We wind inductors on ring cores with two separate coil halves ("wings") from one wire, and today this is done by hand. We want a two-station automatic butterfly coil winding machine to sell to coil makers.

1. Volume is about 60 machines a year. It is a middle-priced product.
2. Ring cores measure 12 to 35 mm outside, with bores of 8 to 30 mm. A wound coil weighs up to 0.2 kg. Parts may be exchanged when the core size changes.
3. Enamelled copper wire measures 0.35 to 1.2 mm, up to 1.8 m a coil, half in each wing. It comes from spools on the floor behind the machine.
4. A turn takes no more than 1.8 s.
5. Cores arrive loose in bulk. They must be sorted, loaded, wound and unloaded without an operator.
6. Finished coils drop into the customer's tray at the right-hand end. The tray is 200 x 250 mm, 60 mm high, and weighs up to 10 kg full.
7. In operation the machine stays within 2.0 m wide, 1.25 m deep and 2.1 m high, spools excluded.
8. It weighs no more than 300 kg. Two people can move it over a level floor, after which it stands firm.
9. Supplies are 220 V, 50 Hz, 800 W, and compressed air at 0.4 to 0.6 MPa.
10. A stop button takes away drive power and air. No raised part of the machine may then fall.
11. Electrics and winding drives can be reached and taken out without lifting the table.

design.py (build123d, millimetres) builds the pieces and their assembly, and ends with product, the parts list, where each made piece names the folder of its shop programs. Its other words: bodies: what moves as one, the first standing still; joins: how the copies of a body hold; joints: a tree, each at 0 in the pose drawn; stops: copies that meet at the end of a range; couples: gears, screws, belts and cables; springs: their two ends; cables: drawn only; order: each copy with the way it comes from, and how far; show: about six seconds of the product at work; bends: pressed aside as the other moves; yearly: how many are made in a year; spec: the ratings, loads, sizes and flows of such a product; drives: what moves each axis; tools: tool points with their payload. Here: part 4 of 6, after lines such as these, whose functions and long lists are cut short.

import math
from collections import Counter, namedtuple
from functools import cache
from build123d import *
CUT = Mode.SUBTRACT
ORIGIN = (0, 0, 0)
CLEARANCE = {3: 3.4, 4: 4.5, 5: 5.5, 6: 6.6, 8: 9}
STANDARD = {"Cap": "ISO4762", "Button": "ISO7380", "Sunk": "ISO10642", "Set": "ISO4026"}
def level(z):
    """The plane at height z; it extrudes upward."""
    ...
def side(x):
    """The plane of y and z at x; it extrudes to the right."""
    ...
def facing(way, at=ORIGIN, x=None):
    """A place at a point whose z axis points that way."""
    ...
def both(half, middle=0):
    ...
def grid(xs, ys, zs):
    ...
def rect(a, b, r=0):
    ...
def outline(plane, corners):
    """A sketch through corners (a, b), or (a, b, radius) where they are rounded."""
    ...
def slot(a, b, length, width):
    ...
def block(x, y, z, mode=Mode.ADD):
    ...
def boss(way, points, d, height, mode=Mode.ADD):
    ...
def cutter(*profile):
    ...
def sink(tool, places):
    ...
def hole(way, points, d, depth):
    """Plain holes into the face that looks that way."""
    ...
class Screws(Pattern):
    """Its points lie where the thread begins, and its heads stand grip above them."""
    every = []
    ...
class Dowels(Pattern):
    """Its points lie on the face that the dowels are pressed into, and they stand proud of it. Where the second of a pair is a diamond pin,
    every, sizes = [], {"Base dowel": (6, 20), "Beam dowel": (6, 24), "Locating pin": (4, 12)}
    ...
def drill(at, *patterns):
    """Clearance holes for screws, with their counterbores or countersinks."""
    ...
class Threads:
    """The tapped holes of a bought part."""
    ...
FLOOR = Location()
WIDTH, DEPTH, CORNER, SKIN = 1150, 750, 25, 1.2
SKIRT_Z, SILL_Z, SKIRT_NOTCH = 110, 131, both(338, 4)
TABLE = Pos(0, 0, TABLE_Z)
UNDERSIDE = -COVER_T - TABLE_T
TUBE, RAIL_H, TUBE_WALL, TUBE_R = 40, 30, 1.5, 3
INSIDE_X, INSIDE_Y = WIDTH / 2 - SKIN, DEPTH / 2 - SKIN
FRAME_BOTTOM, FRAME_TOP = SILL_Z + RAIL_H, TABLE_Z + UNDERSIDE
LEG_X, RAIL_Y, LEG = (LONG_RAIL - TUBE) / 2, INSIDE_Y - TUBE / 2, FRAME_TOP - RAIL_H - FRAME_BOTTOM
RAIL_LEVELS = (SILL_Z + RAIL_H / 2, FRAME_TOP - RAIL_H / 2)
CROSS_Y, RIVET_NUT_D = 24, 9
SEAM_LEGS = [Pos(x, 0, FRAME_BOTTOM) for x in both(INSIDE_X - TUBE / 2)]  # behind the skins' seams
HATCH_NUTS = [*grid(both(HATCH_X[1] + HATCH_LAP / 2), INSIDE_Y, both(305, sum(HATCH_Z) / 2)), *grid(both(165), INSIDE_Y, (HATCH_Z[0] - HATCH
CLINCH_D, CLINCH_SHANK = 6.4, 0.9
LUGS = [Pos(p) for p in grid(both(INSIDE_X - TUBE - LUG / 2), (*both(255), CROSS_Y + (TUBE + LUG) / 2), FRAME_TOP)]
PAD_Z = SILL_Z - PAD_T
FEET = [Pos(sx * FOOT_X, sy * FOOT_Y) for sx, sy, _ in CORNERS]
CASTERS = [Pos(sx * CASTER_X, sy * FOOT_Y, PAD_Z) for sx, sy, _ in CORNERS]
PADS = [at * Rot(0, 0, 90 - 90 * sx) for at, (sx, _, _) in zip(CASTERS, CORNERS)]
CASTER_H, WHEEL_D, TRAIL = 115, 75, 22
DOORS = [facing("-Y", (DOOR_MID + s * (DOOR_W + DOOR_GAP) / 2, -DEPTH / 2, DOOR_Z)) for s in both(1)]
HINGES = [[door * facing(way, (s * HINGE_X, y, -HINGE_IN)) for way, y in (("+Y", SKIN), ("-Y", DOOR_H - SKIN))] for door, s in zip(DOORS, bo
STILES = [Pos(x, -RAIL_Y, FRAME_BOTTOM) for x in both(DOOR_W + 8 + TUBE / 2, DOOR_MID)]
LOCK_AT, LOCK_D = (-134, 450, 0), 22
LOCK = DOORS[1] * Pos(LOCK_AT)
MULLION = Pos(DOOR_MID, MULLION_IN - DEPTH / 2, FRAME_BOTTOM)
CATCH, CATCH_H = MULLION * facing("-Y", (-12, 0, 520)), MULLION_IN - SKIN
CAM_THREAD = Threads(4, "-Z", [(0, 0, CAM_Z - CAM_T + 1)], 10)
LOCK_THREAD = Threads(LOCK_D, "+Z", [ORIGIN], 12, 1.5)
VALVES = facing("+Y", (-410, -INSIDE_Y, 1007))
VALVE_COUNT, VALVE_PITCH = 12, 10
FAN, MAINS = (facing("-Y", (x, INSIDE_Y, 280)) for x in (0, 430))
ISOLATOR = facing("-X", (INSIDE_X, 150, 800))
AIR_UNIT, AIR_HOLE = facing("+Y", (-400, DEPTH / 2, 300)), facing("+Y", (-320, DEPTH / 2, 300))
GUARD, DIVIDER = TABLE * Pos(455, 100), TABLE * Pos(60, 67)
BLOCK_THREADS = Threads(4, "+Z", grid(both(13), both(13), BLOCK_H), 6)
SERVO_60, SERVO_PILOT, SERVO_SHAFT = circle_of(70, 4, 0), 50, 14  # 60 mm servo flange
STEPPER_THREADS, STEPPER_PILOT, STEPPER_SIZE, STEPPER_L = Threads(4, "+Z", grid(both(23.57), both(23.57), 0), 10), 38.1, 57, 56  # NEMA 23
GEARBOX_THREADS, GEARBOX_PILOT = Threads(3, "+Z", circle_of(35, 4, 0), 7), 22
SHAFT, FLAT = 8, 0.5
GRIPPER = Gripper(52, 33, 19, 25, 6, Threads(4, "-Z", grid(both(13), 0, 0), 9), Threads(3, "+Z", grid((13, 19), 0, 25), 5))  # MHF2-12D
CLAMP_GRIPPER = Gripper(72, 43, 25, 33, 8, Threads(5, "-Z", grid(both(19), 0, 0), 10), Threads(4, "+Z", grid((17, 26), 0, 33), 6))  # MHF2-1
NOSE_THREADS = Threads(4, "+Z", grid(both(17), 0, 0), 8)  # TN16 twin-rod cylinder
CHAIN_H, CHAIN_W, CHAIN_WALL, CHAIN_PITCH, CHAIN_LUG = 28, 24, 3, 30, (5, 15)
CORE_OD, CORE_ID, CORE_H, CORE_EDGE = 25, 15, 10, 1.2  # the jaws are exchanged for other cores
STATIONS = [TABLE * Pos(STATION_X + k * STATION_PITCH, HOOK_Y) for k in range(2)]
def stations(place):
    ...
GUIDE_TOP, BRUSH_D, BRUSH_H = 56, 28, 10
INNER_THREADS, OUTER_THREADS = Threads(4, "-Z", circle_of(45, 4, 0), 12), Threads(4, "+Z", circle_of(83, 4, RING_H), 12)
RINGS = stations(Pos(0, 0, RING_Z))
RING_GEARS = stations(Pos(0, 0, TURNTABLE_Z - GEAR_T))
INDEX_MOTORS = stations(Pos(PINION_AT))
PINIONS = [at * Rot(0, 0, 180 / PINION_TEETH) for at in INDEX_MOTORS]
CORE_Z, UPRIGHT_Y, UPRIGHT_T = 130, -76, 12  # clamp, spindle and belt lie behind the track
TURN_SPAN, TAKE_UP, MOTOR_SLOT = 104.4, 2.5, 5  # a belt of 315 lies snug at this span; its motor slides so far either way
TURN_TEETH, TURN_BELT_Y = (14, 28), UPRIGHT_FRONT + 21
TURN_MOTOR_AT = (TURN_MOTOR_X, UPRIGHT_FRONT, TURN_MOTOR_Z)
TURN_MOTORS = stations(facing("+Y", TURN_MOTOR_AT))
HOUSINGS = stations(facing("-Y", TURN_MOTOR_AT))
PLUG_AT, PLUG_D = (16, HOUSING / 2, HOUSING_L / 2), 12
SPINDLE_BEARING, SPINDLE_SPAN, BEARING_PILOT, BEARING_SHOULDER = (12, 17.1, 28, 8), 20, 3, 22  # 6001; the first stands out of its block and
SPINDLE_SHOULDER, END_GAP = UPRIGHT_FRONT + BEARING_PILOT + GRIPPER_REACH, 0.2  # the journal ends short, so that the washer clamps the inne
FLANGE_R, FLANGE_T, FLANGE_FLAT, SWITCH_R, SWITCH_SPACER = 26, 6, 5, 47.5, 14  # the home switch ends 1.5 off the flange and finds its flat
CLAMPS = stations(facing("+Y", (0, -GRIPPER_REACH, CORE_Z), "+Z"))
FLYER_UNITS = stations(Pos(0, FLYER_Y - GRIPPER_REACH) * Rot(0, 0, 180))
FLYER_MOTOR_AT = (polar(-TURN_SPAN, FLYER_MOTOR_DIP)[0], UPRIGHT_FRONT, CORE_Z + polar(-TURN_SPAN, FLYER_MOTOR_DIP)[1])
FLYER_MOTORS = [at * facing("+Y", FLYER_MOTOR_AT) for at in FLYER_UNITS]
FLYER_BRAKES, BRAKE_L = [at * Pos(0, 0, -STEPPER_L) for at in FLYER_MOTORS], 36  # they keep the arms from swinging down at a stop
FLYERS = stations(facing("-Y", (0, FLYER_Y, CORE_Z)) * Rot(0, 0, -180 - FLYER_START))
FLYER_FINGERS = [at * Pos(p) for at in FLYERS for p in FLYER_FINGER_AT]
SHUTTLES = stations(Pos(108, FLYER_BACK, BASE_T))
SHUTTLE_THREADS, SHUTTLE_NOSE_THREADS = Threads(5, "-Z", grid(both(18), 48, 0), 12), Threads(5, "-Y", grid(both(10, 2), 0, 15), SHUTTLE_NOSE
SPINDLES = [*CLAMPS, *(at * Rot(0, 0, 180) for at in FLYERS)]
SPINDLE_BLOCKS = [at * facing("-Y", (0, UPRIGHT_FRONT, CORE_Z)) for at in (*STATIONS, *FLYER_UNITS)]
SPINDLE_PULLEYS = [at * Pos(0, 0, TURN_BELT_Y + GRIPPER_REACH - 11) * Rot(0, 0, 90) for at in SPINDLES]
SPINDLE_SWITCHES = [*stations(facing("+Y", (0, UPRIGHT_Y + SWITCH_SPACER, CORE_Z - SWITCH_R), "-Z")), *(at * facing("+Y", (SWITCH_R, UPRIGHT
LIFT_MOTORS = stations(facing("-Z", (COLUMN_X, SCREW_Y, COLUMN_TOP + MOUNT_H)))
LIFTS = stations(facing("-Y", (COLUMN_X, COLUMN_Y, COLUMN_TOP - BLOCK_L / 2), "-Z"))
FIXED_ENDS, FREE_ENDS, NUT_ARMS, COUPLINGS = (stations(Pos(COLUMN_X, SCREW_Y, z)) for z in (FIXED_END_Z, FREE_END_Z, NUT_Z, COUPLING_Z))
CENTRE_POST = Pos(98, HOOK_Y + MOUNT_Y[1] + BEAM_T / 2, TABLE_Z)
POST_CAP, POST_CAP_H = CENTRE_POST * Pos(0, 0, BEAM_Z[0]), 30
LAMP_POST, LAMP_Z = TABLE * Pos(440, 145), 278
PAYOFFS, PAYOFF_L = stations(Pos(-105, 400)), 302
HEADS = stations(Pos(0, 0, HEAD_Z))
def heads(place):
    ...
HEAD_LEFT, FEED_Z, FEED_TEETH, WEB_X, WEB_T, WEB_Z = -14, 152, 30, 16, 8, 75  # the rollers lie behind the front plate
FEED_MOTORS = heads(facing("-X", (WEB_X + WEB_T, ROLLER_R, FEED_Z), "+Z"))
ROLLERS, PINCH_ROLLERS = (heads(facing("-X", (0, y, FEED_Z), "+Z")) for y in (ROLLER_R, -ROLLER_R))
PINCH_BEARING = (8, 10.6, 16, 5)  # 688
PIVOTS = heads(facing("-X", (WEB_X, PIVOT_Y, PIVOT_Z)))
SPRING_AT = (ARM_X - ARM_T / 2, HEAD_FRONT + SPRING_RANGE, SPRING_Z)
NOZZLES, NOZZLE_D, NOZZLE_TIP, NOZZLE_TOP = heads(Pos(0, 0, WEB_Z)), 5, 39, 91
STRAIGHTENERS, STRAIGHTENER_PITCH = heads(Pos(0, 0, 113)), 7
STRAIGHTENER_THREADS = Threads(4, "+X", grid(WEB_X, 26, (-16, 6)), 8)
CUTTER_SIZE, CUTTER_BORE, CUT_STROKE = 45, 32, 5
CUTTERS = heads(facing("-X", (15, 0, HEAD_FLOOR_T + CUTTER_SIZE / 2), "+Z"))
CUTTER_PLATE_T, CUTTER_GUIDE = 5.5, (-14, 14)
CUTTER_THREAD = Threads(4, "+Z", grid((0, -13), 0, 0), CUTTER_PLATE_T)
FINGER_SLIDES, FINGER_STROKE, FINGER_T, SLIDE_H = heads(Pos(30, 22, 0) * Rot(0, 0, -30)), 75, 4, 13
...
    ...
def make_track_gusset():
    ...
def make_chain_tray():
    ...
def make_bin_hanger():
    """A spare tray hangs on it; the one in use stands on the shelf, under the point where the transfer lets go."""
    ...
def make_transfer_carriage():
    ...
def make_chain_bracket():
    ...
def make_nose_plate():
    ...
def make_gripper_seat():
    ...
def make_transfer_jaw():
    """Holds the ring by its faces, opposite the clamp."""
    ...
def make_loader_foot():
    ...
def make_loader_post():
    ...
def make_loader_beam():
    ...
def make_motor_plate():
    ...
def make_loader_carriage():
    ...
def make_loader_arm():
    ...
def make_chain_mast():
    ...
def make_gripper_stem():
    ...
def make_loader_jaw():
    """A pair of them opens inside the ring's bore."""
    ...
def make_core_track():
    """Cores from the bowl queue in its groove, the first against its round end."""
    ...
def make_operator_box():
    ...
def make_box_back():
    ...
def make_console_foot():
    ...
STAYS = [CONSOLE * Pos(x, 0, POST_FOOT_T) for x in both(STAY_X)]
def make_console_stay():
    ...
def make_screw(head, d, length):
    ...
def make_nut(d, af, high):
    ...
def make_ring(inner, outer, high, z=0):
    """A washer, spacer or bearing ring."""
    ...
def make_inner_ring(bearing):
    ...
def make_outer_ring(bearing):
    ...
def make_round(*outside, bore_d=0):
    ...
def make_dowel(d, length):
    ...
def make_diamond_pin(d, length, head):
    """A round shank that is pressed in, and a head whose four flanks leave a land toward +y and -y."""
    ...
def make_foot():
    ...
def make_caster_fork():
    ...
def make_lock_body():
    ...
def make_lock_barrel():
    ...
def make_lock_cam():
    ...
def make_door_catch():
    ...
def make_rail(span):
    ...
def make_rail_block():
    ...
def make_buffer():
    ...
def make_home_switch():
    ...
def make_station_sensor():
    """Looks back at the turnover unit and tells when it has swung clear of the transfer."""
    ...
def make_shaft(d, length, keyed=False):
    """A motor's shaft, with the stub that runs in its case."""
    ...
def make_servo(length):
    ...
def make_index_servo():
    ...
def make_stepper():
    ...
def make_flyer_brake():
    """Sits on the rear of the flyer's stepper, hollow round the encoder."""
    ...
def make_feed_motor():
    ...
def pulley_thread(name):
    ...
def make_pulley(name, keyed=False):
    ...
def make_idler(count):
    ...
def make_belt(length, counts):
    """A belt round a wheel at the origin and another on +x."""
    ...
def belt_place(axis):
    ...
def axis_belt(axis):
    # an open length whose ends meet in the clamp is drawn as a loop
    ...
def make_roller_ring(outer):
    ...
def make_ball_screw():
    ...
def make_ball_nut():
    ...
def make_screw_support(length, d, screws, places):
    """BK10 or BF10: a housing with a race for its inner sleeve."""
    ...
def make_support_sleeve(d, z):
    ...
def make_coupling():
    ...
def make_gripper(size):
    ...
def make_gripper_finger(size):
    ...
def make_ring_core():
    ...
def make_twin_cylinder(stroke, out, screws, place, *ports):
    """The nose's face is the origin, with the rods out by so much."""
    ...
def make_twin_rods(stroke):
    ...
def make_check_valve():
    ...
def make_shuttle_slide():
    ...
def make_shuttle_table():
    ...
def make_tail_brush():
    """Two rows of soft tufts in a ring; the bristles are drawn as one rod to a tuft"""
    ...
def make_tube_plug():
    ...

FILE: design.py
def make_cutter_cylinder():
    with BuildPart() as p:
        extrude(outline(level(-46), rect(both(CUTTER_SIZE / 2), both(CUTTER_SIZE / 2), 3)), 40)
        sink(cutter((6.03, -6), (6.03, -14), (CUTTER_BORE / 2 + 0.03, -14), (CUTTER_BORE / 2 + 0.03, -22 - CUT_STROKE)), [Location()])
        hole("+Z", [(*CUTTER_GUIDE, -6)], 5.02, 23)
        drill(CUTTERS, CUTTER_SCREWS)
    return p.part


def make_cutter_rod():
    """Piston and rod, with the end plate and the guide rod that keeps it from turning."""
    with BuildPart() as p:
        turned([(CUTTER_BORE / 2, -22 - CUT_STROKE), (CUTTER_BORE / 2, -14 - CUT_STROKE), (6, -14 - CUT_STROKE), (6, 0)])
        extrude(outline(level(-CUTTER_PLATE_T), rect((BLADE_FOOT, 8), (-8, 19), 2)), CUTTER_PLATE_T)
        boss("-Z", [(*CUTTER_GUIDE, 0)], 5, 28)
        CUTTER_THREAD.cut()
    return p.part


FINGER_TONGUE = both(11.5, FINGER_STROKE / 2)


def make_finger_slide():
    end = FINGER_TONGUE[1]
    with BuildPart() as p:
        extrude(outline(level(-8), rect(both(end + 11), both(10), 1)), 8)
        block(both(end), both(4.03), (-8, -5), CUT)
        block(both(end), both(6.03), (-6.53, -5), CUT)
        SLIDE_THREADS.cut()
    return p.part


def make_finger_table():
    with BuildPart() as p:
        extrude(outline(level(-SLIDE_H), rect(both(20, FINGER_STROKE / 2), both(10), 1)), 4.97)
        block(FINGER_TONGUE, both(4), (-8.03, -6.5))
        block(FINGER_TONGUE, both(6), (-6.5, -5.03))
        SLIDE_TABLE_THREADS.cut()
    return p.part


def make_eyelet():
    r = EYELET_D / 2 - 0.02
    with BuildPart() as p:
        turned([(r, 0), (r, EYELET_H), (r + 2, EYELET_H), (r + 2, EYELET_H + 2)], [(3, 0, 2.5), (3, EYELET_H + 2, 2.5)])
    return p.part


def make_entry_pulley():
    return make_round((3.5, 0), (3.5, 1), (15, 1), (15, 2), (ENTRY_PULLEY_R, 4), (15, 6), (15, 7), (3.5, 7), (3.5, 9), bore_d=4)


def make_straightener():
    """Two fixed V rollers, and three on a slide that a knob sets for the wire."""
    rollers = [*grid(-3, -5.5, both(STRAIGHTENER_PITCH)), *grid(-3, 5.5, [k * 2 * STRAIGHTENER_PITCH for k in (-1, 0, 1)])]
    with BuildPart() as p:
        extrude(outline(side(8), rect((-13, 34), (-24, 21), 2)), WEB_X - 8)
        block((4, 8), (1, 22), both(20))
        block((0, 8), (30, 34), both(6))
        boss("+Y", [(4, 22, 0)], 4, 16)
        boss("+Y", [(4, 36, 0)], 12, 8)
        with Locations(*[facing("+X", at) for at in rollers]):
            add(cutter((2, 11), (2, 6), (6, 6), (6, 4), (5, 3), (6, 2), (6, 0)))
        STRAIGHTENER_THREADS.cut()
    return p.part


def make_nozzle():
    """Its mouth is flared, so that a thick wire finds the bore."""
    with BuildPart() as p:
        turned([(NOZZLE_D / 2 - 0.015, NOZZLE_TIP), (NOZZLE_D / 2 - 0.015, NOZZLE_TOP)], [(0.75, NOZZLE_TIP), (0.75, NOZZLE_TOP - 2.5), (2.2, NOZZLE_TOP)])
    return p.part


def chain_links(chain, inset):
    # the links are one hollow band with their seams and windows
    r, half, top = chain.radius, CHAIN_H / 2, CHAIN_WALL + CHAIN_W - inset
    upper, lower = (run for run, _ in sorted(chain.runs, key=lambda v: -v[1]))

    def band(h, z):
        return outline(level(z), [(-upper, r + h), (-upper, r - h), (r - h, r - h, r - h), (r - h, h - r, r - h), (-lower, h - r), (-lower, -r - h), (r + h, -r - h, r + h), (r + h, r + h, r + h)])

    bends = round(math.pi * r / CHAIN_PITCH)
    links = [Pos(-x, s * r) for run, s in chain.runs for x in range(CHAIN_PITCH // 2, run - 12, CHAIN_PITCH)]
    links += [Rot(0, 0, (k + 0.5) * 180 / bends - 180) * Pos(0, r) for k in range(bends)]
    with BuildPart() as p:
        extrude(band(half - inset, CHAIN_WALL + inset), CHAIN_W - 2 * inset)
        extrude(band(half - CHAIN_WALL + inset, 2 * CHAIN_WALL - inset), CHAIN_W - 2 * (CHAIN_WALL - inset), mode=CUT)
        with Locations(*[at * Pos(0, 0, CHAIN_WALL + CHAIN_W / 2) for at in links]):
            Box(12 + 2 * inset, CHAIN_H + 4, CHAIN_W - 2 * (CHAIN_WALL - inset), mode=CUT)
        with BuildSketch(level(top - 1)):
            with Locations(*links):
                Circle(2)
                with Locations((-6, 0)):
                    add(link_seam())
        extrude(amount=1, mode=CUT)
    return p.part


def chain_end(chain, end):
    run, s = chain.runs[end]
    block((-run - 20, 8 - run), both(CHAIN_H / 2 - 2, s * chain.radius), (0, CHAIN_WALL))
    block((-run, 8 - run), both(CHAIN_H / 2 - 2, s * chain.radius), (0, 1.5 * CHAIN_WALL))
    hole("-Z", chain.lugs[end], CLEARANCE[3], CHAIN_WALL)


def make_chain(chain, loop):
    """The loop with one end bracket, or the straight run with the other."""
    run, s = chain.runs[chain.straight]
    with BuildPart() as p:
        add(chain_links(chain, 0 if loop else 0.3))
        block((-run - 1, -chain.lap[loop]), both(CHAIN_H, s * chain.radius), (0, 2 * CHAIN_W), CUT if loop else Mode.INTERSECT)
        chain_end(chain, chain.straight ^ loop)
    return p.part


@cache
def link_seam():
    return outline(Plane.XY, [(0, -15), (1, -15), (-5, 0), (1, 15), (0, 15), (-6, 0)])


def make_bowl_feeder():
    rim = CORE_Z - CORE_H / 2
    with BuildPart() as p:
        turned([(118, 0), (118, 6), (85, 6), (85, 80), (70, 82), (100, rim - 8), (100, rim + 8), (97, rim + 8), (97, rim), (72, rim), (66, 92), (20, 100)])
        block(both(17, 85), (-109.5, -20), (rim - 4, rim))  # outlet
        block(both(13, 85), (-109.5, -20), (rim, rim + 8), CUT)
        drill(BOWL, BOWL_SCREWS)
    return p.part


def make_touch_panel():
    with BuildPart() as p:
        extrude(outline(level(0), rect(both(BEZEL[0] / 2), both(BEZEL[1] / 2), 4)), BEZEL[2])
        chamfer(p.edges().group_by(Axis.Z)[-1], 1.5)
        block(both(SCREEN_CUT[0] / 2 - 1), both(SCREEN_CUT[1] / 2 - 1), (-30, 0))
        block(both(76), both(41, 6), (BEZEL[2] - 2, BEZEL[2]), CUT)
        block(both(80), both(45, 6), (BEZEL[2] - 5, BEZEL[2] - 1), CUT)
        SCREEN_THREADS.cut()
    return p.part


def make_screen():
    with BuildPart() as p:
        block(both(80), both(45, 6), (BEZEL[2] - 5, BEZEL[2] - 1))
    return p.part


def make_button(*head):
    return make_round((7, -34), (7, -12), (BUTTON_D / 2, -12), (BUTTON_D / 2, 0), *head)


def make_lamp_base():
    with BuildPart() as p:
        turned([(19, 0), (21.5, 2), (21.5, 33)])
        hole("-Z", [ORIGIN], POST_SOCKET, 16)
        LAMP_THREAD.cut()
    return p.part


def make_gland():
    with BuildPart() as p:
        turned([(8, -8), (8, 0), (7.6, 0), (7.6, 5.5), (10.6, 5.5), (10.6, 20), (7.6, 25)], [(4.5, -8), (4.5, 25)])
        add(make_nut(9, 19, 3.5))
    return p.part


def make_valve_island():
    with BuildPart() as p:
        block(both(72), both(38), (0, 22))
        for k in range(VALVE_COUNT):
            block(both(VALVE_PITCH / 2 - 0.5, VALVE_PITCH * (k + 0.5 - VALVE_COUNT / 2)), both(30), (22, 52))
        VALVE_THREADS.cut()
    return p.part


def make_fan():
    with BuildPart() as p:
        extrude(outline(level(0), rect(both(60), both(60), 5)), 38)
        hole("+Z", [(0, 0, 38)], 114, 38)
        boss("+Z", [(0, 0, 2)], 45, 34)
        with Locations((0, 0, 19)):
            with PolarLocations(39, 5):
                Box(40, 2, 28, rotation=(35, 0, 0))
        FAN_THREADS.cut()
    return p.part


def make_isolator():
    with BuildPart() as p:
        extrude(outline(level(0), rect(both(32), both(32), 4)), 55)
        boss("-Z", [ORIGIN], 10, 22)  # takes the handle
        ISOLATOR_THREADS.cut()
    return p.part


def make_isolator_handle():
    with BuildPart() as p:
        boss("-Z", [(0, 0, -SKIN - 3)], 40, 8)
        extrude(outline(level(-32), slot(0, 0, 46, 14)), 22)
        hole("+Z", [(0, 0, -SKIN - 3)], 10, 22 - SKIN - 3)
        HANDLE_THREAD.cut()
    return p.part


def make_air_unit():
    with BuildPart() as p:
        block(both(40), (0, 40), (0, 48))
        boss("+Y", [(-20, 40, 26)], 36, 75)  # filter bowl
        boss("-Y", [(-20, 0, 26)], 30, 45)  # regulator's knob
        boss("-Y", [(20, 0, 26)], 24, 30)  # dump valve's solenoid
        boss("+Z", [(-20, 20, 48)], 38, 14)  # gauge
        AIR_THREADS.cut()
    return p.part


def make_din_rail():
    with BuildPart() as p:
        extrude(outline(side(-DIN_L / 2), [(-13.5, 0), (13.5, 0), (13.5, 6.5), (17.5, 6.5), (17.5, 7.5), (12.5, 7.5), (12.5, 1), (-12.5, 1), (-12.5, 7.5), (-17.5, 7.5), (-17.5, 6.5), (-13.5, 6.5)]), DIN_L)
        drill(DIN_RAIL, DIN_SCREWS)
    return p.part


def make_din_unit(name):
    _, w, h, d = DIN_UNITS[name]
    with BuildPart() as p:
        extrude(outline(side(-w / 2), [(-h / 2, 4), (-17, 4), (-17, 6.45), (-17.55, 6.45), (-17.55, 7.5), (17.55, 7.5), (17.55, 6.45), (17, 6.45), (17, 4), (h / 2, 4),
                                       (h / 2, 0.7 * d), (0.3 * h, 0.7 * d), (0.3 * h, d), (-0.3 * h, d), (-0.3 * h, 0.7 * d), (-h / 2, 0.7 * d)]), w)
        hole("+Z", grid([10 * k - 5 * (w // 10 - 1) for k in range(w // 10)], both(0.4 * h), 0.7 * d), 4.5, 3)  # terminals
    return p.part


def make_drive(w, h, d, screws, place, ears=24):
    """A boxed unit on a flange, with a plug on its front and fins on its side."""
    with BuildPart() as p:
        block(both(w / 2), both(h / 2 + ears / 2 + 2), (0, 2))
        block(both(w / 2), both(h / 2), (2, d))
        block(both(7), both(0.35 * h), (d, d + 10))
        for z in range(10, d - 10, 14):
            block((-w / 2, 6 - w / 2), both(h / 2), (z, z + 7), CUT)
        drill(place, screws)
    return p.part


def make_motor_supply():
    with BuildPart() as p:
        block(both(122), both(57), (0, 2))
        block(both(107), both(57), (2, 50))
        drill(MOTOR_SUPPLY, MOTOR_SUPPLY_SCREWS)
    return p.part


def make_earth_lug():
    with BuildPart() as p:
        extrude(outline(level(EARTH_LUG_T), slot(4, 0, 18, 10)), EARTH_LUG_T)
        boss("+X", [(8, 0, 4)], 5.6, 9)  # crimp barrel
        hole("+Z", [(0, 0, 2 * EARTH_LUG_T)], 5.3, EARTH_LUG_T)
    return p.part


def make_earth_bar():
    with BuildPart() as p:
        block(both(34), both(6), (0, 8))
        drill(EARTH, EARTH_SCREWS)
    return p.part


# ================================================================ assembly
def copies(piece, places):
    return [at * piece for at in places]


def screws(head, d, length):
    return copies(make_screw(head, d, length), [at for s in Screws.every if (s.head, s.d, s.length) == (head, d, length) for at in s.heads()])


def dowels(piece):
    shape = make_diamond_pin(*DIAMOND_PINS[piece]) if piece in DIAMOND_PINS else make_dowel(*Dowels.sizes[piece])
    return copies(shape, [at for s in Dowels.every for at in s.feet(piece)])


def seats(*patterns):
    return [seat for s in patterns for site in s.seats for seat in site]


def each_axis(name):
    return [at for axis in BELT_AXES for at in getattr(axis, name)]


STEPPERS = [*TURN_MOTORS, *TRANSFER.motors, *TRAVERSE.motors, *FLYER_MOTORS]
SPINDLE_BEARINGS = [at * Pos(0, 0, z) for at in SPINDLE_BLOCKS for z in (-BEARING_PILOT, SPINDLE_SPAN - BEARING_PILOT)]
SPACERS = [at * Pos(0, 0, SPINDLE_BEARING[3] - BEARING_PILOT) for at in SPINDLE_BLOCKS]
EYELETS = [*(at * Pos(0, PAYOFF_L - 16, 10 - EYELET_H) for at in PAYOFFS), *(at * Pos(FINGER_EYE) * Pos(0, 0, -EYELET_H) for at in FINGER_SLIDES)]
PINCH_BEARINGS = [at * Pos(0, 0, PINCH_Z + z) for at in PINCH_ROLLERS for z in (0, PINCH_BEARING[3])]
SPINDLE_BELTS = [at * Location(Plane((x, TURN_BELT_Y, z), (-x, 0, CORE_Z - z), (0, 1, 0))) for units, (x, _, z) in ((STATIONS, TURN_MOTOR_AT), (FLYER_UNITS, FLYER_MOTOR_AT)) for at in units]
CORES = [*stations(Pos(0, 0, CORE_Z - CORE_H / 2)), NEST * Pos(0, CORE_OD, NEST_FLOOR)]
DIN_PLACES = {name: DIN_RAIL * Pos(x, 0) for name, (x, *_) in DIN_UNITS.items()}

if __name__ == "__main__":
    assembly = Compound(children=[
        *copies(make_door_rail(), [Pos(0, -RAIL_Y, z) for z in RAIL_LEVELS]),  # Door rail
        *copies(make_rear_rail(), [Pos(0, RAIL_Y, z) for z in RAIL_LEVELS]),  # Rear rail
        *copies(make_side_rail(), [Pos(x, 0, z) * Rot(0, 0, 90) for z in RAIL_LEVELS for x in both(INSIDE_X - TUBE / 2)]),  # Side rail

        *copies(make_cross_rail(), [Pos(0, CROSS_Y, z) for z in RAIL_LEVELS]),  # Cross rail
        *copies(make_leg(), [at * UPRIGHT_TUBE for at in (*(Pos(x, -RAIL_Y, FRAME_BOTTOM) for x in both(LEG_X)), *STILES, *(Pos(x, RAIL_Y, FRAME_BOTTOM) for x in both(LEG_X)), *SEAM_LEGS)]),  # Leg
        *copies(make_panel_leg(), PANEL_LEGS),  # Panel leg
        *copies(make_table_lug(), LUGS),  # Table lug
        *copies(make_foot_plate(), PADS),  # Foot plate
        Pos(0, 0, FRAME_BOTTOM) * make_floor(),  # Floor-1
        MULLION * make_mullion(),  # Mullion-1
        FLOOR * make_front_skin(),  # Front skin-1
        FLOOR * make_rear_skin(),  # Rear skin-1
        FLOOR * make_rear_hatch(),  # Rear hatch-1
        *copies(make_ring(6, RIVET_NUT_D, 15, -15), seats(BRACE_FOOT_SCREWS, PANEL_SCREWS)),  # Rivet nut
        *copies(make_foot(), FEET),  # Levelling foot
        *copies(make_round((46, 0), (47.5, 2), (47.5, 14)), FEET),  # Foot pad
        *copies(make_nut(16, 24, 14.8), [at * Pos(0, 0, PAD_Z - 14.8) for at in FEET]),  # Foot nut
        *copies(make_nut(16, 24, 13), [at * Pos(0, 0, SILL_Z) * Rot(0, 0, 30) for at in FEET]),  # Weld nut
        *copies(make_caster_fork(), CASTERS),  # Caster fork
        *copies(make_round((28, -13), (34, -13, 1), (WHEEL_D / 2, -9, 3), (WHEEL_D / 2, 9, 3), (34, 13, 1), (28, 13), bore_d=12), [at * facing("+Y", (-TRAIL, 0, WHEEL_D / 2 - CASTER_H)) for at in CASTERS]),  # Caster wheel
        DOORS[0] * make_left_door(),  # Left door-1
        DOORS[0] * make_door_tongue(),  # Door tongue-1
        DOORS[1] * make_right_door(),  # Right door-1
        *copies(make_round((CLINCH_D / 2, -CLINCH_SHANK), (CLINCH_D / 2, 0), (4.35, 0), (4.35, 2), bore_d=5), [*seats(HINGE_SCREWS), *(facing("-Y", at) for at in HATCH_NUTS)]),  # Clinch nut
        *copies(make_ring(5.3, 10, 1), [pair[0] * Pos(0, 0, -SKIN - 1) for pair in HINGES]),  # Hinge washer
        *copies(make_ring(5.3, 10, 4.5), [pair[1] * Pos(0, 0, -SKIN - 4.5) for pair in HINGES]),  # Hinge spacer
        LOCK * make_lock_body(),  # Lock body-1
        LOCK * make_lock_barrel(),  # Lock barrel-1
        LOCK * make_lock_cam(),  # Lock cam-1
        LOCK * Pos(0, 0, -SKIN - 4) * make_nut(LOCK_D, 27, 4),  # Lock nut-1
        CATCH * make_door_catch(),  # Door catch-1
        TABLE * make_table_plate(),  # Table plate-1
        TABLE * make_table_cover(),  # Table cover-1
        *copies(make_table_band(), [TABLE, TABLE * Rot(0, 0, 180)]),  # Table band
        TABLE * make_shelf(),  # Shelf-1
        TABLE * make_shelf_band(),  # Shelf band-1
        GUARD * make_guard(),  # Guard-1
        DIVIDER * make_divider(),  # Divider-1
        *copies(make_payoff_arm(), PAYOFFS),  # Pay-off arm
        *copies(make_eyelet(), EYELETS),  # Wire eyelet
        *copies(make_round((GROMMET_D / 2, UNDERSIDE), (GROMMET_D / 2, 0), (GROMMET_D / 2 + 3, 0), (GROMMET_D / 2 + 2, 2), bore_d=GROMMET_D - 4), GROMMETS),  # Grommet
        *dowels("Base dowel"),  # Base dowel
        *dowels("Beam dowel"),  # Beam dowel
        *dowels("Locating pin"),  # Locating pin
        *dowels("Base diamond pin"),  # Base diamond pin
        *dowels("Beam diamond pin"),  # Beam diamond pin
        *dowels("Diamond pin"),  # Diamond pin

        *copies(make_station_base(), STATIONS),  # Station base
        *copies(make_hook_guide(), STATIONS),  # Hook guide
        *copies(make_tail_brush(), stations(Pos(0, 0, GUIDE_TOP - BRUSH_H))),  # Tail brush
        *copies(make_roller_ring(False), RINGS),  # Roller ring inner
        *copies(make_roller_ring(True), RINGS),  # Roller ring outer
        *copies(make_ring_gear(), RING_GEARS),  # Ring gear
        *copies(make_index_servo(), INDEX_MOTORS),  # Index servo
        *copies(make_shaft(SHAFT, 25, keyed=True), PINIONS),  # Index servo shaft
        *copies(make_pinion(), PINIONS),  # Pinion
        *copies(make_pinion_guard(), STATIONS),  # Pinion guard
        *copies(make_turntable(), STATIONS),  # Turntable
        *copies(make_upright(), STATIONS),  # Upright
        *copies(make_motor_housing(), HOUSINGS),  # Motor housing
        *copies(make_housing_plate(), HOUSINGS),  # Housing plate
        *copies(make_round((PLUG_D / 2, -8), (PLUG_D / 2, 0), (13, 0), (12, 2.5, 3), (5, 4)), [at * facing("+Y", PLUG_AT) for at in HOUSINGS]),  # Housing plug
        *copies(make_stepper(), STEPPERS),  # Stepper
        *copies(make_shaft(SHAFT, 21), STEPPERS),  # Stepper shaft
        *copies(make_flyer_brake(), FLYER_BRAKES),  # Flyer brake
        *copies(make_pulley("Motor pulley"), [*TURN_MOTORS, *FLYER_MOTORS]),  # Motor pulley
        *copies(make_pulley("Spindle pulley"), SPINDLE_PULLEYS),  # Spindle pulley
        *copies(make_belt(TURN_SPAN, TURN_TEETH), SPINDLE_BELTS),  # Spindle belt
        *copies(make_spindle_block(), SPINDLE_BLOCKS),  # Spindle block
        *copies(make_inner_ring(SPINDLE_BEARING), SPINDLE_BEARINGS),  # Spindle bearing inner
        *copies(make_outer_ring(SPINDLE_BEARING), SPINDLE_BEARINGS),  # Spindle bearing outer
        *copies(make_bearing_spacer(), SPACERS),  # Bearing spacer
        *copies(make_inner_spacer(), SPACERS),  # Inner spacer
        *copies(make_spindle(), SPINDLES),  # Spindle
        *copies(make_ring(5.3, 15, 1.2, END_GAP), seats(SPINDLE_SCREWS)),  # Spindle washer
        *copies(make_ring(3.2, 6, SWITCH_SPACER), seats(SPINDLE_SWITCH_SCREWS)),  # Switch spacer
        *copies(make_gripper(CLAMP_GRIPPER), CLAMPS),  # Clamp gripper
        *copies(make_gripper_finger(CLAMP_GRIPPER), [at for at, _ in CLAMP_JAWS]),  # Clamp finger
        *copies(make_clamp_jaw(), [at for at, _ in CLAMP_JAWS]),  # Clamp jaw
        *copies(make_shuttle_slide(), SHUTTLES),  # Shuttle slide
        *copies(make_shuttle_table(), SHUTTLES),  # Shuttle table
        *copies(make_flyer_upright(), STATIONS),  # Flyer upright
        *copies(make_flyer_arm(), FLYERS),  # Flyer arm
        *copies(make_flyer_finger(), FLYER_FINGERS),  # Flyer finger
        *copies(make_gripper(GRIPPER), [TRANSFER_GRIPPER, LOADER_GRIPPER]),  # Gripper
        *copies(make_gripper_finger(GRIPPER), [at for at, _ in JAWS]),  # Gripper finger
        *copies(make_transfer_jaw(), [at for at, _ in JAWS[:2]]),  # Transfer jaw
        *copies(make_loader_jaw(), [at for at, _ in JAWS[2:]]),  # Loader jaw
        *copies(make_ring_core(), CORES),  # Ring core

        *copies(make_column(), STATIONS),  # Column
        *copies(make_column_rib(), STATIONS),  # Column rib
        *copies(make_motor_mount(), MOUNTS),  # Motor mount
        *copies(make_servo(118), LIFT_MOTORS),  # Lift servo
        *copies(make_shaft(SERVO_SHAFT, 30), LIFT_MOTORS),  # Lift servo shaft
        *copies(make_coupling(), COUPLINGS),  # Coupling
        *copies(make_ball_screw(), FIXED_ENDS),  # Ball screw
        *copies(make_ball_nut(), NUT_ARMS),  # Ball nut
        *copies(make_nut_arm(), NUT_ARMS),  # Nut arm
        *copies(make_screw_support(25, 10, FIXED_END_SCREWS, FIXED_ENDS), FIXED_ENDS),  # Fixed support
        *copies(make_support_sleeve(10, (0, 36)), FIXED_ENDS),  # Fixed support sleeve
        *copies(make_screw_support(20, 8, FREE_END_SCREWS, FREE_ENDS), FREE_ENDS),  # Floating support
        *copies(make_support_sleeve(8, (5, 16)), FREE_ENDS),  # Floating support sleeve
        *copies(make_rail(LIFT_RAIL), LIFTS),  # Lift rail
        *copies(make_rail_block(), [*LIFTS, *each_axis("places")]),  # Rail block
        *copies(make_buffer(), [*LIFT_BUFFERS, *each_axis("buffers")]),  # Buffer
        *copies(make_home_switch(), [*LIFT_SWITCHES, *each_axis("switches"), *INDEX_SWITCHES, *SPINDLE_SWITCHES]),  # Home switch
        STATIONS[0] * make_crossbeam(),  # Crossbeam-1
        CENTRE_POST * make_centre_post(),  # Centre post-1
        *copies(make_post_foot(), POST_FEET),  # Post foot
        POST_CAP * make_post_cap(),  # Post cap-1
        POST_CAP * make_cable_clip(),  # Cable clip-1
        LAMP_POST * make_lamp_post(),  # Lamp post-1
        LAMP * make_lamp_base(),  # Lamp base-1
        LAMP * Pos(0, 0, 33) * make_round((21.5, 0), (21.5, 48)),  # Green lamp-1
        LAMP * Pos(0, 0, 81) * make_round((21.5, 0), (21.5, 50), (20.5, 51)),  # Red lamp-1

        *copies(make_head_plate(), HEADS),  # Head plate
        *copies(make_head_floor(), HEADS),  # Head floor
        *copies(make_feed_angle(), HEADS),  # Feed angle
        *copies(make_inlet_plate(), HEADS),  # Inlet plate
        *copies(make_front_plate(), HEADS),  # Front plate
        *copies(make_feed_motor(), FEED_MOTORS),  # Feed motor
        *copies(make_shaft(SHAFT, 28), FEED_MOTORS),  # Feed motor shaft
        *copies(make_feed_roller(), [*ROLLERS, *PINCH_ROLLERS]),  # Feed roller
        *copies(make_feed_gear(), [*(at * Rot(0, 0, 180 / FEED_TEETH) for at in ROLLERS), *PINCH_ROLLERS]),  # Feed gear
        *copies(make_pinch_shaft(), PINCH_ROLLERS),  # Pinch shaft
        *copies(make_inner_ring(PINCH_BEARING), PINCH_BEARINGS),  # Pinch bearing inner
        *copies(make_outer_ring(PINCH_BEARING), PINCH_BEARINGS),  # Pinch bearing outer
        *copies(make_pinch_arm(), HEADS),  # Pinch arm
        *copies(make_pivot_post(), PIVOTS),  # Pivot post
        *copies(make_ring(4.3, 12, 1), seats(PIVOT_END_SCREWS)),  # Pivot washer
        *copies(make_pinch_spring(), heads(facing("+Y", SPRING_AT))),  # Pinch spring
        *copies(make_nozzle_block(), NOZZLES),  # Nozzle block
        *copies(make_nozzle_holder(), NOZZLES),  # Nozzle holder
        *copies(make_nozzle(), HEADS),  # Nozzle
        *copies(make_cutter_cylinder(), CUTTERS),  # Cutter cylinder
        *copies(make_cutter_rod(), CUTTERS),  # Cutter rod
        *copies(make_blade(), CUTTERS),  # Blade
        *copies(make_finger_slide(), FINGER_SLIDES),  # Finger slide
        *copies(make_finger_table(), FINGER_SLIDES),  # Finger table
        *copies(make_wire_finger(), FINGER_SLIDES),  # Wire finger
        *copies(make_round((SENSOR_D / 2, 0), (SENSOR_D / 2, 50), (4, 54)), [*CORE_SENSORS, NEST_SENSOR]),  # Core sensor
        *copies(make_guide_arm(), HEADS),  # Guide arm
        *copies(make_straightener(), STRAIGHTENERS),  # Straightener
        *copies(make_entry_plate(), ENTRIES),  # Entry plate
        *copies(make_entry_pulley(), ENTRY_PULLEYS),  # Entry pulley
        HEADS[0] * make_short_tube_bracket(),  # Short tube bracket-1
        HEADS[1] * make_long_tube_bracket(),  # Long tube bracket-1

        *copies(make_hook_beam(), HOOK.places),  # Hook beam
        *copies(make_beam_head(), STATIONS),  # Beam head
        *copies(make_hook_brace(), BRACES),  # Hook brace
        *copies(make_rail(HOOK.rail), HOOK.places),  # Hook rail
        *copies(make_servo(150), HOOK.motors),  # Hook servo
        *copies(make_shaft(SERVO_SHAFT, 30, keyed=True), HOOK.motors),  # Hook servo shaft
        *copies(make_pulley("Hook pulley", keyed=True), HOOK.motors),  # Hook pulley
        *copies(make_idler(HOOK.count), HOOK.idlers),  # Hook idler
        *copies(axis_belt(HOOK), belt_place(HOOK)),  # Hook belt
        *copies(make_hook_carriage(), HOOK.places),  # Hook carriage
        *copies(make_hook_rod(), HOOK_RODS),  # Hook rod
        *copies(make_hook(), HOOKS),  # Hook
        *copies(make_wire_chute(), HOOK.places),  # Wire chute
        *copies(make_tail_tube(), HOOK.places),  # Tail tube
        *copies(make_tube_plug(), HOOK.at(Pos(TAIL_TUBE_X[1], 0, HOOK_OUT))),  # Tube plug
        *copies(make_tension_plate(), each_axis("tensioners")),  # Tension plate
        *copies(make_round((7, 0), (7, 6), (9, 6), (9, 12), (7, 12), (7, IDLER_H), bore_d=6.2), each_axis("idlers")),  # Idler hub
        *copies(make_belt_clamp(), each_axis("clamps")),  # Belt clamp
        *copies(make_clamp_plate(), each_axis("clamps")),  # Clamp plate
        *copies(make_home_flag(), each_axis("clamps")),  # Home flag
        *copies(make_pulley("Stepper pulley"), STEPPERS[2:4]),  # Stepper pulley
        *copies(make_idler(TRANSFER.count), [*TRANSFER.idlers, *TRAVERSE.idlers]),  # Stepper idler

        TRACK * make_track(),  # Track-1
        *copies(make_track_post(), [*TRACK_POSTS, NEST_POST]),  # Track post
        TRACK_POSTS[2] * make_track_gusset(),  # Track gusset-1
        TRACK * make_rail(TRANSFER.rail),  # Transfer rail-1
        belt_place(TRANSFER)[0] * axis_belt(TRANSFER),  # Transfer belt-1
        TRACK * make_chain_tray(),  # Chain tray-1
        *copies(make_nut(3, 5.5, 2.4), [at * Pos(0, 0, -2.4) for at in seats(TRACK_CHAIN_SCREWS[0])]),  # Tray nut
        TRACK * make_bin_hanger(),  # Bin hanger-1
        TRACK * make_end_cap(),  # End cap-1
        TRACK * make_end_plate(),  # End plate-1
        *copies(make_station_sensor(), STATION_SENSORS),  # Station sensor
        TRACK * make_transfer_carriage(),  # Transfer carriage-1
        TRACK * make_chain_bracket(),  # Chain bracket-1
        REACH * make_twin_cylinder(REACH_STROKE, 0, REACH_SCREWS, REACH),  # Reach cylinder-1
        REACH * make_twin_rods(REACH_STROKE),  # Reach rods-1
        TRACK * make_nose_plate(),  # Nose plate-1
        TRACK * make_gripper_seat(),  # Gripper seat-1
        TRACK_CHAIN.place * make_chain(TRACK_CHAIN, loop=True),  # Track chain loop-1
        TRACK_CHAIN.place * make_chain(TRACK_CHAIN, loop=False),  # Track chain run-1

        LOADER_POST * make_loader_foot(),  # Loader foot-1
        LOADER_POST * make_loader_post(),  # Loader post-1
        BEAM * make_loader_beam(),  # Loader beam-1
        BEAM * make_motor_plate(),  # Motor plate-1
        *copies(make_ring(4.2, 6, TRAVERSE.motor_z), seats(TRAVERSE_MOTOR_SCREWS)),  # Motor spacer
        BEAM * make_rail(TRAVERSE.rail),  # Traverse rail-1
        belt_place(TRAVERSE)[0] * axis_belt(TRAVERSE),  # Traverse belt-1
        BEAM * make_loader_carriage(),  # Loader carriage-1
        LOADER_LIFT * make_twin_cylinder(LOADER_STROKE, LOADER_STROKE, LOADER_LIFT_SCREWS, LOADER_LIFT, CHECK_THREAD),  # Lift cylinder-1
        CHECK_VALVE * make_check_valve(),  # Check valve-1
        LOADER_LIFT * make_twin_rods(LOADER_STROKE),  # Lift rods-1
        LOADER_ARM * make_loader_arm(),  # Loader arm-1
        MAST * make_chain_mast(),  # Chain mast-1
        LOADER_GRIPPER * make_gripper_stem(),  # Gripper stem-1
        BEAM_CHAIN.place * make_chain(BEAM_CHAIN, loop=True),  # Beam chain loop-1
        BEAM_CHAIN.place * make_chain(BEAM_CHAIN, loop=False),  # Beam chain run-1
        MAST_CHAIN.place * make_chain(MAST_CHAIN, loop=True),  # Mast chain loop-1
        MAST_CHAIN.place * make_chain(MAST_CHAIN, loop=False),  # Mast chain run-1
        *copies(make_ring(3.2, 6, 40), seats(BEAM_CHAIN_SCREWS[1])),  # Long chain spacer
        *copies(make_ring(3.2, 6, 12), seats(MAST_CHAIN_SCREWS[1])),  # Short chain spacer
        NEST * make_core_track(),  # Core track-1
        BOWL * make_bowl_feeder(),  # Bowl feeder-1

        CONSOLE * make_console_foot(),  # Console foot-1
        CONSOLE * make_console_post(),  # Console post-1
        *copies(make_console_stay(), STAYS),  # Console stay
        BOX * make_operator_box(),  # Operator box-1
        BOX * make_box_back(),  # Box back-1
        *copies(make_nut(5, 8, 4.7), [at * Pos(0, 0, -4.7) for at in seats(BOX_SCREWS)]),  # Box nut

        BOX * Pos(SCREEN_AT) * make_touch_panel(),  # Touch panel-1
        BOX * Pos(SCREEN_AT) * make_screen(),  # Screen-1
        BUTTONS[0] * make_button((11, 0), (11, 8), (7, 8), (7, 13), (15, 13), (15, 20, 3), (7, 24)),  # Stop button-1
        BUTTONS[1] * make_button((12, 0), (12, 7), (10, 8), (9, 6), (8.5, 9)),  # Start button-1
        BUTTONS[2] * make_button((12, 0), (12, 7), (10, 8), (9, 6), (8.5, 9)),  # Reset button-1
        *copies(make_nut(BUTTON_D, 20, 4), [at * Pos(0, 0, -BOX_T - 4) for at in BUTTONS]),  # Button nut

        PANEL * make_electric_panel(),  # Electric panel-1
        DIN_RAIL * make_din_rail(),  # DIN rail-1
        DIN_PLACES["Terminal strip"] * make_din_unit("Terminal strip"),  # Terminal strip-1
        DIN_PLACES["PLC"] * make_din_unit("PLC"),  # PLC-1
        DIN_PLACES["Logic supply"] * make_din_unit("Logic supply"),  # Logic supply-1
        DIN_PLACES["Safety relay"] * make_din_unit("Safety relay"),  # Safety relay-1
        *copies(make_din_unit("Contactor"), [DIN_PLACES["Contactor"] * Pos(k * CONTACTOR_PITCH, 0) for k in range(2)]),  # Contactor
        DIN_PLACES["Breaker"] * make_din_unit("Breaker"),  # Breaker-1
        *copies(make_drive(*SERVO_DRIVE, SERVO_DRIVE_SCREWS, SERVO_DRIVES), SERVO_DRIVES),  # Servo drive
        *copies(make_drive(*STEPPER_DRIVE, STEPPER_DRIVE_SCREWS, STEPPER_DRIVES), STEPPER_DRIVES),  # Stepper drive
        FILTER * make_drive(52, 110, 45, STEPPER_DRIVE_SCREWS, FILTER),  # Mains filter-1
        BOWL_CONTROL * make_drive(60, 110, 80, STEPPER_DRIVE_SCREWS, BOWL_CONTROL),  # Bowl controller-1
        MOTOR_SUPPLY * make_motor_supply(),  # Motor supply-1
        BOARD * make_brake_board(),  # Brake board-1
        *copies(make_ring(3.2, 6, BOARD_GAP), seats(BOARD_SCREWS)),  # Board spacer
        EARTH * make_earth_bar(),  # Earth bar-1
        *copies(make_ring(5.3, 10, EARTH_LUG_T), EARTH_STUDS),  # Serrated washer
        *copies(make_earth_lug(), EARTH_STUDS),  # Earth lug
        *copies(make_round((6.5, 0), (6.5, EARTH_LUG_T), (2.5, EARTH_LUG_T), (2.5, 10)), DOOR_STUDS),  # Weld stud
        *copies(make_nut(5, 8, 4.7), [at * Pos(0, 0, 3 * EARTH_LUG_T) for at in DOOR_STUDS]),  # Stud nut
        VALVES * make_valve_island(),  # Valve island-1
        FAN * make_fan(),  # Fan-1
        ISOLATOR * make_isolator(),  # Isolator-1
        ISOLATOR * make_isolator_handle(),  # Isolator handle-1
        MAINS * facing("-Z", (0, 0, -SKIN)) * make_gland(),  # Mains gland-1
        MAINS * make_nut(16, 20, 4),  # Gland nut-1
        AIR_UNIT * make_air_unit(),  # Air unit-1
        *copies(make_round((BUSH_D / 2 + 1, -2), (BUSH_D / 2 + 2, 0), (BUSH_D / 2, 0), (BUSH_D / 2, BOX_T), (BUSH_D / 2 + 2, BOX_T), (BUSH_D / 2 + 2, BOX_T + 2), bore_d=15), [AIR_HOLE * Pos(0, 0, -SKIN), BOX_BUSH]),  # Sheet grommet

        *screws("Button", 3, 6),  # Button screw M3x6
        *screws("Button", 3, 8),  # Button screw M3x8
        *screws("Button", 3, 12),  # Button screw M3x12
        *screws("Button", 4, 6),  # Button screw M4x6
        *screws("Button", 4, 8),  # Button screw M4x8
        *screws("Button", 4, 10),  # Button screw M4x10
        *screws("Button", 4, 12),  # Button screw M4x12
        *screws("Button", 4, 16),  # Button screw M4x16
        *screws("Button", 4, 20),  # Button screw M4x20
        *screws("Button", 5, 8),  # Button screw M5x8
        *screws("Button", 5, 10),  # Button screw M5x10
        *screws("Button", 5, 12),  # Button screw M5x12
        *screws("Cap", 3, 8),  # Cap screw M3x8
        *screws("Cap", 3, 10),  # Cap screw M3x10
        *screws("Cap", 3, 12),  # Cap screw M3x12
        *screws("Cap", 3, 14),  # Cap screw M3x14
        *screws("Cap", 3, 16),  # Cap screw M3x16
        *screws("Cap", 3, 20),  # Cap screw M3x20
        *screws("Cap", 3, 25),  # Cap screw M3x25
        *screws("Cap", 3, 50),  # Cap screw M3x50
        *screws("Cap", 4, 8),  # Cap screw M4x8
        *screws("Cap", 4, 10),  # Cap screw M4x10
        *screws("Cap", 4, 12),  # Cap screw M4x12
        *screws("Cap", 4, 14),  # Cap screw M4x14
        *screws("Cap", 4, 16),  # Cap screw M4x16
        *screws("Cap", 4, 20),  # Cap screw M4x20
        *screws("Cap", 4, 25),  # Cap screw M4x25
        *screws("Cap", 4, 30),  # Cap screw M4x30
        *screws("Cap", 4, 45),  # Cap screw M4x45
        *screws("Cap", 4, 50),  # Cap screw M4x50
        *screws("Cap", 4, 55),  # Cap screw M4x55
        *screws("Cap", 5, 8),  # Cap screw M5x8
        *screws("Cap", 5, 12),  # Cap screw M5x12
        *screws("Cap", 5, 16),  # Cap screw M5x16
        *screws("Cap", 5, 20),  # Cap screw M5x20
        *screws("Cap", 5, 25),  # Cap screw M5x25
        *screws("Cap", 5, 40),  # Cap screw M5x40
        *screws("Cap", 6, 12),  # Cap screw M6x12
        *screws("Cap", 6, 16),  # Cap screw M6x16
        *screws("Cap", 6, 20),  # Cap screw M6x20
        *screws("Cap", 6, 25),  # Cap screw M6x25
        *screws("Cap", 6, 35),  # Cap screw M6x35
        *screws("Cap", 6, 45),  # Cap screw M6x45
        *screws("Set", 3, 4),  # Set screw M3x4
        *screws("Set", 3, 5),  # Set screw M3x5
        *screws("Set", 3, 8),  # Set screw M3x8
        *screws("Set", 4, 4),  # Set screw M4x4
        *screws("Set", 4, 6),  # Set screw M4x6
        *screws("Set", 4, 8),  # Set screw M4x8
        *screws("Set", 5, 5),  # Set screw M5x5
        *screws("Set", 8, 12),  # Set screw M8x12
        *screws("Sunk", 5, 12),  # Sunk screw M5x12
        *screws("Sunk", 6, 25),  # Sunk screw M6x25
        *screws("Sunk", 8, 20),  # Sunk screw M8x20
    ])


# ================================================================ product
def n(k, *pieces):
    """The k-th copy of each piece."""
    return [f"{piece}-{k}" for piece in pieces]


def several(piece, *numbers):
    return [f"{piece}-{k}" for k in numbers]


def pair(piece, k):
    return several(piece, 2 * k - 1, 2 * k)


ALUMINIUM, STEEL, SHEET, STAINLESS = "aluminium 6061-T6", "mild steel S235", "steel DC01", "stainless steel 304"
GREY, CREAM, WHITE, BLACK, NICKEL = "#9aa1b3 paint", "#e6e3d5 paint", "#e2e2df paint", "#1d1d20 plastic", "#aaa598 nickel"
MADE = {
    (STEEL, GREY): ["Door rail", "Rear rail", "Side rail", "Cross rail", "Leg", "Panel leg", "Table lug", "Foot plate", "Mullion"],
    (SHEET, GREY): ["Front skin", "Rear skin", "Rear hatch", "Floor"],
    (SHEET, CREAM): ["Left door", "Right door", "Door tongue"],
    (SHEET, WHITE): ["Operator box", "Box back"],
    (SHEET, "zinc steel"): ["Hook brace", "Clamp plate", "Home flag"],
    ("structural steel S355", NICKEL): ["Guard", "Divider"],
    (SHEET, NICKEL): ["Short tube bracket", "Long tube bracket", "Bin hanger", "End plate"],
    (STAINLESS, "stainless steel"): ["Table cover", "Table band", "Shelf", "Shelf band", "Chain tray", "Centre post", "Lamp post", "Console post", "Console stay"],
    ("stainless steel 303", "stainless steel"): ["Spindle", "Pinch shaft", "Pivot post", "Nozzle holder", "Feed roller", "Bearing spacer", "Inner spacer", "Hook rod", "Flyer finger"],
    (ALUMINIUM, NICKEL): ["Station base", "Turntable", "Pinion guard", "Upright", "Flyer upright", "Motor housing", "Spindle block", "Column", "Column rib", "Motor mount", "Nut arm", "Crossbeam", "Post cap", "Cable clip",
                          "Head plate", "Head floor", "Guide arm", "Entry plate", "Track post", "Track gusset", "Loader foot", "Loader beam"],
    (ALUMINIUM, "aluminium"): ["Table plate", "Pay-off arm", "Electric panel", "Hook guide", "Housing plate", "Post foot", "Flyer arm", "Feed angle", "Inlet plate", "Front plate", "Pinch arm", "Nozzle block",
                               "Tension plate", "Belt clamp", "Hook beam", "Beam head", "Hook carriage", "Track", "Transfer carriage", "Chain bracket", "Nose plate", "Gripper seat", "Loader post", "Motor plate",
                               "Loader carriage", "Loader arm", "Chain mast", "Gripper stem", "Core track", "Console foot"],
    ("steel C45", "blackened steel"): ["Ring gear", "Pinion", "Feed gear", "Clamp jaw", "Transfer jaw", "Loader jaw", "Wire finger"],
    ("tool steel O1", "steel"): ["Hook", "Blade"],
    ("spring steel", "steel"): ["Pinch spring"],
    ("acetal (POM)", BLACK): ["End cap"],
    ("PC", "clear"): ["Wire chute", "Tail tube"],
    ("FR4", "green plastic"): ["Brake board"],
}
pieces = {name: {"folder": name.lower().replace(" ", "_").replace("-", ""), "material": material, "finish": finish} for (material, finish), names in MADE.items() for name in names}
pieces |= {s.piece: {"bought": f"{STANDARD[s.head]} M{s.d}x{s.length}"} for s in Screws.every}
pieces |= {piece: {"bought": f"ISO2338 {d}x{length}"} for piece, (d, length) in Dowels.sizes.items()}
pieces |= {piece: {"bought": f"diamond locating pin, hardened and ground, shank {d} r6 x {length - head}, head {d - DIAMOND_PLAY:g} x {head}", "finish": "steel", "material": "bearing steel 100Cr6"}
           for piece, (d, length, head) in DIAMOND_PINS.items()}


def buy(what, *parts):
    """A bought part or unit; each of its parts is (piece, finish, grams, threads...)."""
    for piece, finish, grams, *threads in parts:
        pieces[piece] = {"bought": what, "finish": finish, "grams": grams} | ({"threads": sum(threads, [])} if threads else {})


def female(d, pitch, high, z=0):
    return Threads(d, "+Z", [(0, 0, z + high)], high, pitch).listed()


for piece, standard in {"Foot nut": "ISO4032 M16", "Box nut": "ISO4032 M5", "Stud nut": "ISO4032 M5", "Tray nut": "ISO4032 M3", "Clinch nut": "CLINCH M5", "Hinge washer": "NYLON M5",
                        "Spindle bearing inner": "BEARING 6001", "Spindle bearing outer": "BEARING 6001", "Pinch bearing inner": "BEARING 688", "Pinch bearing outer": "BEARING 688"}.items():
    pieces[piece] = {"bought": standard}
buy("rivet nut M6", ("Rivet nut", "zinc steel", 4, female(6, 1, 15, -15)))
buy("levelling foot 95, M16", ("Levelling foot", "stainless steel", 480, Threads(16, "+Z", [(0, 0, 150)], 90).listed(True)), ("Foot pad", "#23463a rubber", 110))
buy("weld nut DIN 929 M16", ("Weld nut", "steel", 29, female(16, 2, 13)))
buy("swivel caster 75, nylon wheel, 100 kg", ("Caster fork", "#47685c paint", 380), ("Caster wheel", "#cfceb0 plastic", 110))
buy("quarter-turn cam lock 22", ("Lock body", "#85858c chrome", 70, LOCK_THREAD.listed(True)), ("Lock barrel", "#9b9ba0 chrome", 36, CAM_THREAD.listed()))
buy("cam 40 for a quarter-turn lock", ("Lock cam", "zinc steel", 13))
buy("lock nut M22 x 1.5", ("Lock nut", "zinc steel", 8, female(LOCK_D, 1.5, 4)))
buy("nylon spacer 10 x 5.3 x 4.5", ("Hinge spacer", "white plastic", 0.3))
buy("magnetic door catch 40 N", ("Door catch", BLACK, 20))
buy("ceramic wire eyelet 12 x 6", ("Wire eyelet", "#e8c8c8 ceramic", 3))
buy("rubber cable bush 36", ("Grommet", "black rubber", 5))
buy("rubber blanking plug 12", ("Housing plug", "black rubber", 2.5))
buy("rubber grommet 20", ("Sheet grommet", "black rubber", 1.5))
buy("crossed roller ring 35 x 95 x 15, sealed, both rings tapped", ("Roller ring inner", "steel", 230, INNER_THREADS.listed()), ("Roller ring outer", "steel", 390, OUTER_THREADS.listed()))
buy("AC servo motor 100 W, 0.32 N m, 17-bit encoder, with 4:1 planetary gearbox and keyed shaft", ("Index servo", BLACK, 815), ("Index servo shaft", "steel", 19))
buy("AC servo motor 200 W, 0.64 N m, 24 V brake, 17-bit encoder", ("Lift servo", BLACK, 1290), ("Lift servo shaft", "steel", 60))
buy("AC servo motor 400 W, 1.27 N m, 24 V brake, 17-bit encoder, keyed shaft", ("Hook servo", BLACK, 1690), ("Hook servo shaft", "steel", 60))
buy("stepper motor NEMA 23, 1.2 N m, 3 A, with encoder; on the flyers with spring-applied brake 24 V, 0.5 N m", ("Stepper", BLACK, 730, STEPPER_THREADS.listed()), ("Stepper shaft", "steel", 18), ("Flyer brake", BLACK, 300))
buy("stepper motor NEMA 17, 0.4 N m, 1.7 A, with encoder and 4:1 planetary gearbox", ("Feed motor", BLACK, 600, GEARBOX_THREADS.listed()), ("Feed motor shaft", "steel", 20))
for piece, grams in {"Motor pulley": 16, "Spindle pulley": 52, "Hook pulley": 48, "Stepper pulley": 26}.items():
    buy(f"timing pulley HTD 5M, {PULLEYS[piece][0]} teeth, bore {PULLEYS[piece][1]}" + " with keyway" * (piece == "Hook pulley"), (piece, "aluminium", grams, pulley_thread(piece).listed()))
buy("idler pulley HTD 5M on two ball bearings, 20 or 24 teeth", ("Hook idler", "aluminium", 40), ("Stepper idler", "aluminium", 28), ("Idler hub", "steel", 16))
buy("timing belt 315-5M-9", ("Spindle belt", "black rubber", 11))
for piece, grams in {"Hook belt": 62, "Transfer belt": 105, "Traverse belt": 30}.items():
    buy("timing belt HTD 5M-9, white polyurethane with steel cord, cut to length", (piece, "#e6e3d5 rubber", grams))
buy("washer DIN 9021 M5", ("Spindle washer", "zinc steel", 1.5))
buy("washer DIN 9021 M4", ("Pivot washer", "zinc steel", 0.8))
buy("air gripper cylinder MHF2-12D, 48 N, fingers linked by rack and pinion, reed switches", ("Gripper", "aluminium", 115, GRIPPER.mount.listed()), ("Gripper finger", "steel", 20, GRIPPER.finger.listed()))
buy("air gripper cylinder MHF2-16D, 90 N, fingers linked by rack and pinion", ("Clamp gripper", "aluminium", 260, CLAMP_GRIPPER.mount.listed()), ("Clamp finger", "steel", 45, CLAMP_GRIPPER.finger.listed()))
buy("ferrite ring core 25 x 15 x 10", ("Ring core", "#2f7d4a paint", 15))
pieces["Ring core"]["prop"] = True
buy("clamp coupling 30 x 35, bores 8 and 14", ("Coupling", "aluminium", 50))
buy("ball screw 12 x 5 with flanged nut, ends machined", ("Ball screw", "steel", 230), ("Ball nut", "steel", 140))
buy("support unit BK10, angular contact pair with lock nut", ("Fixed support", "blackened steel", 330), ("Fixed support sleeve", "steel", 60))
buy("support unit BF10, ball bearing", ("Floating support", "blackened steel", 270), ("Floating support sleeve", "steel", 15))
buy("linear guide HGR15 with block HGH15CA", ("Rail block", "steel", 180, BLOCK_THREADS.listed()),
    *((piece, "steel", round(1.45 * (span[1] - span[0]))) for piece, span in (("Lift rail", LIFT_RAIL), ("Hook rail", HOOK.rail), ("Transfer rail", TRANSFER.rail), ("Traverse rail", TRAVERSE.rail))))
buy("urethane stop 12 x 20 with steel sleeve", ("Buffer", BLACK, 4))
buy("inductive switch 12 x 7 x 26, 24 V, range 4; sensing at the end on spindles, at the face elsewhere", ("Home switch", BLACK, 15))
buy("photoelectric sensor 14, 24 V", ("Core sensor", BLACK, 25))
buy("photoelectric sensor 58 x 10 x 30, 24 V", ("Station sensor", BLACK, 30))
buy("tower lamp 43, red and green, 24 V 2 W", ("Lamp base", "#dedcd8 plastic", 50, LAMP_THREAD.listed()), ("Green lamp", "#0fa335 plastic", 35), ("Red lamp", "#a50f27 plastic", 35))
buy("wire nozzle 5 x 52, bore 1.5 with flared mouth, hardened and polished", ("Nozzle", "steel", 7))
buy("wire straightener for 0.3 to 1.5 mm, five V rollers 12 on ball bearings, set by a knob", ("Straightener", "steel", 95, STRAIGHTENER_THREADS.listed()))
buy("ceramic wire guide pulley 30 on a ball bearing", ("Entry pulley", BLACK, 7))
buy("ring brush 28 x 10, nylon bristles pointing inward", ("Tail brush", BLACK, 3))
pieces["Tail brush"]["flexible"] = True
buy("plug for square tube 30 x 2", ("Tube plug", BLACK, 5))
buy("free-mount air cylinder 32 x 5, non-rotating, reed switch", ("Cutter cylinder", "#1d1d20 paint", 170), ("Cutter rod", "steel", 75, CUTTER_THREAD.listed()))
buy("rodless air cylinder with slide table, 10 x 75, reed switches", ("Finger slide", "#1d1d20 paint", 75, SLIDE_THREADS.listed()), ("Finger table", "#1d1d20 paint", 30, SLIDE_TABLE_THREADS.listed()))
buy("air cylinder with slide table MXS16-20, stroke adjusters, reed switches", ("Shuttle slide", "aluminium", 380, SHUTTLE_THREADS.listed()), ("Shuttle table", "aluminium", 220, SHUTTLE_NOSE_THREADS.listed()))
buy("pilot-operated check valve M5, banjo", ("Check valve", "nickel", 18, Threads(5, "+Z", [ORIGIN], 4).listed(True)))
buy("twin-rod air cylinder TN16 x 175, reed switches", ("Reach cylinder", "aluminium", 420), ("Reach rods", "steel", 200, NOSE_THREADS.listed()))
buy("twin-rod air cylinder TN16 x 100, reed switches", ("Lift cylinder", "aluminium", 290, CHECK_THREAD.listed()), ("Lift rods", "steel", 140, NOSE_THREADS.listed()))
for piece, chain in {"Track chain": TRACK_CHAIN, "Beam chain": BEAM_CHAIN, "Mast chain": MAST_CHAIN}.items():
    straight, whole = chain.runs[chain.straight][0] - sum(chain.lap) / 2, math.pi * chain.radius + sum(run for run, _ in chain.runs)
    buy(f"energy chain 22 x 18, radius {chain.radius}, with end brackets", (f"{piece} loop", BLACK, round(0.35 * (whole - straight))), (f"{piece} run", BLACK, round(0.35 * straight)))
buy("spacer 6 x 4.2 x 24", ("Motor spacer", "stainless steel", 3))
buy("spacer 6 x 3.2 x 40", ("Long chain spacer", "aluminium", 2))
buy("spacer 6 x 3.2 x 12", ("Short chain spacer", "aluminium", 1))
buy("spacer 6 x 3.2 x 14", ("Switch spacer", "aluminium", 1))
buy("nylon spacer 6 x 3.2 x 8", ("Board spacer", "white plastic", 0.2))
buy("vibratory bowl feeder 200, 220 V 40 W", ("Bowl feeder", "stainless steel", 7500))
buy("touch panel 7 inch, 24 V 4 W", ("Touch panel", "#2a2c33 plastic", 400, SCREEN_THREADS.listed()), ("Screen", "#a3b0c8 plastic", 100))
buy("emergency stop button 16, two break contacts", ("Stop button", "#b00f22 plastic", 25, BUTTON_THREAD.listed(True)))
buy("push button 16, green, 24 V", ("Start button", "#12a865 plastic", 15, BUTTON_THREAD.listed(True)))
buy("push button 16, pale, 24 V", ("Reset button", "#c9c9c9 plastic", 15, BUTTON_THREAD.listed(True)))
buy("panel nut M16 x 1", ("Button nut", "zinc steel", 4, female(BUTTON_D, 1, 4)))
buy("DIN rail 35 x 7.5", ("DIN rail", "zinc steel", 270))
buy("terminal strip, 24 ways, with DIN clips", ("Terminal strip", "#8d9094 plastic", 200))
buy("PLC with 16 axes and 64 points, 24 V 12 W, with DIN clip", ("PLC", "#3b3e44 plastic", 700))
buy("power supply 220 V to 24 V 5 A, with DIN clip", ("Logic supply", "aluminium", 600))
buy("safety relay, two channels, 24 V, with DIN clip", ("Safety relay", "#e3b90f plastic", 190))
buy("contactor 9 A, 24 V coil, with DIN clip", ("Contactor", "#d5d6d2 plastic", 400))
buy("circuit breaker, two poles, C10, with DIN clip", ("Breaker", "#e8e8e4 plastic", 220))
buy("servo drive 220 V, to 400 W, 2.8 A, 9 A peak", ("Servo drive", "#33363b plastic", 780))
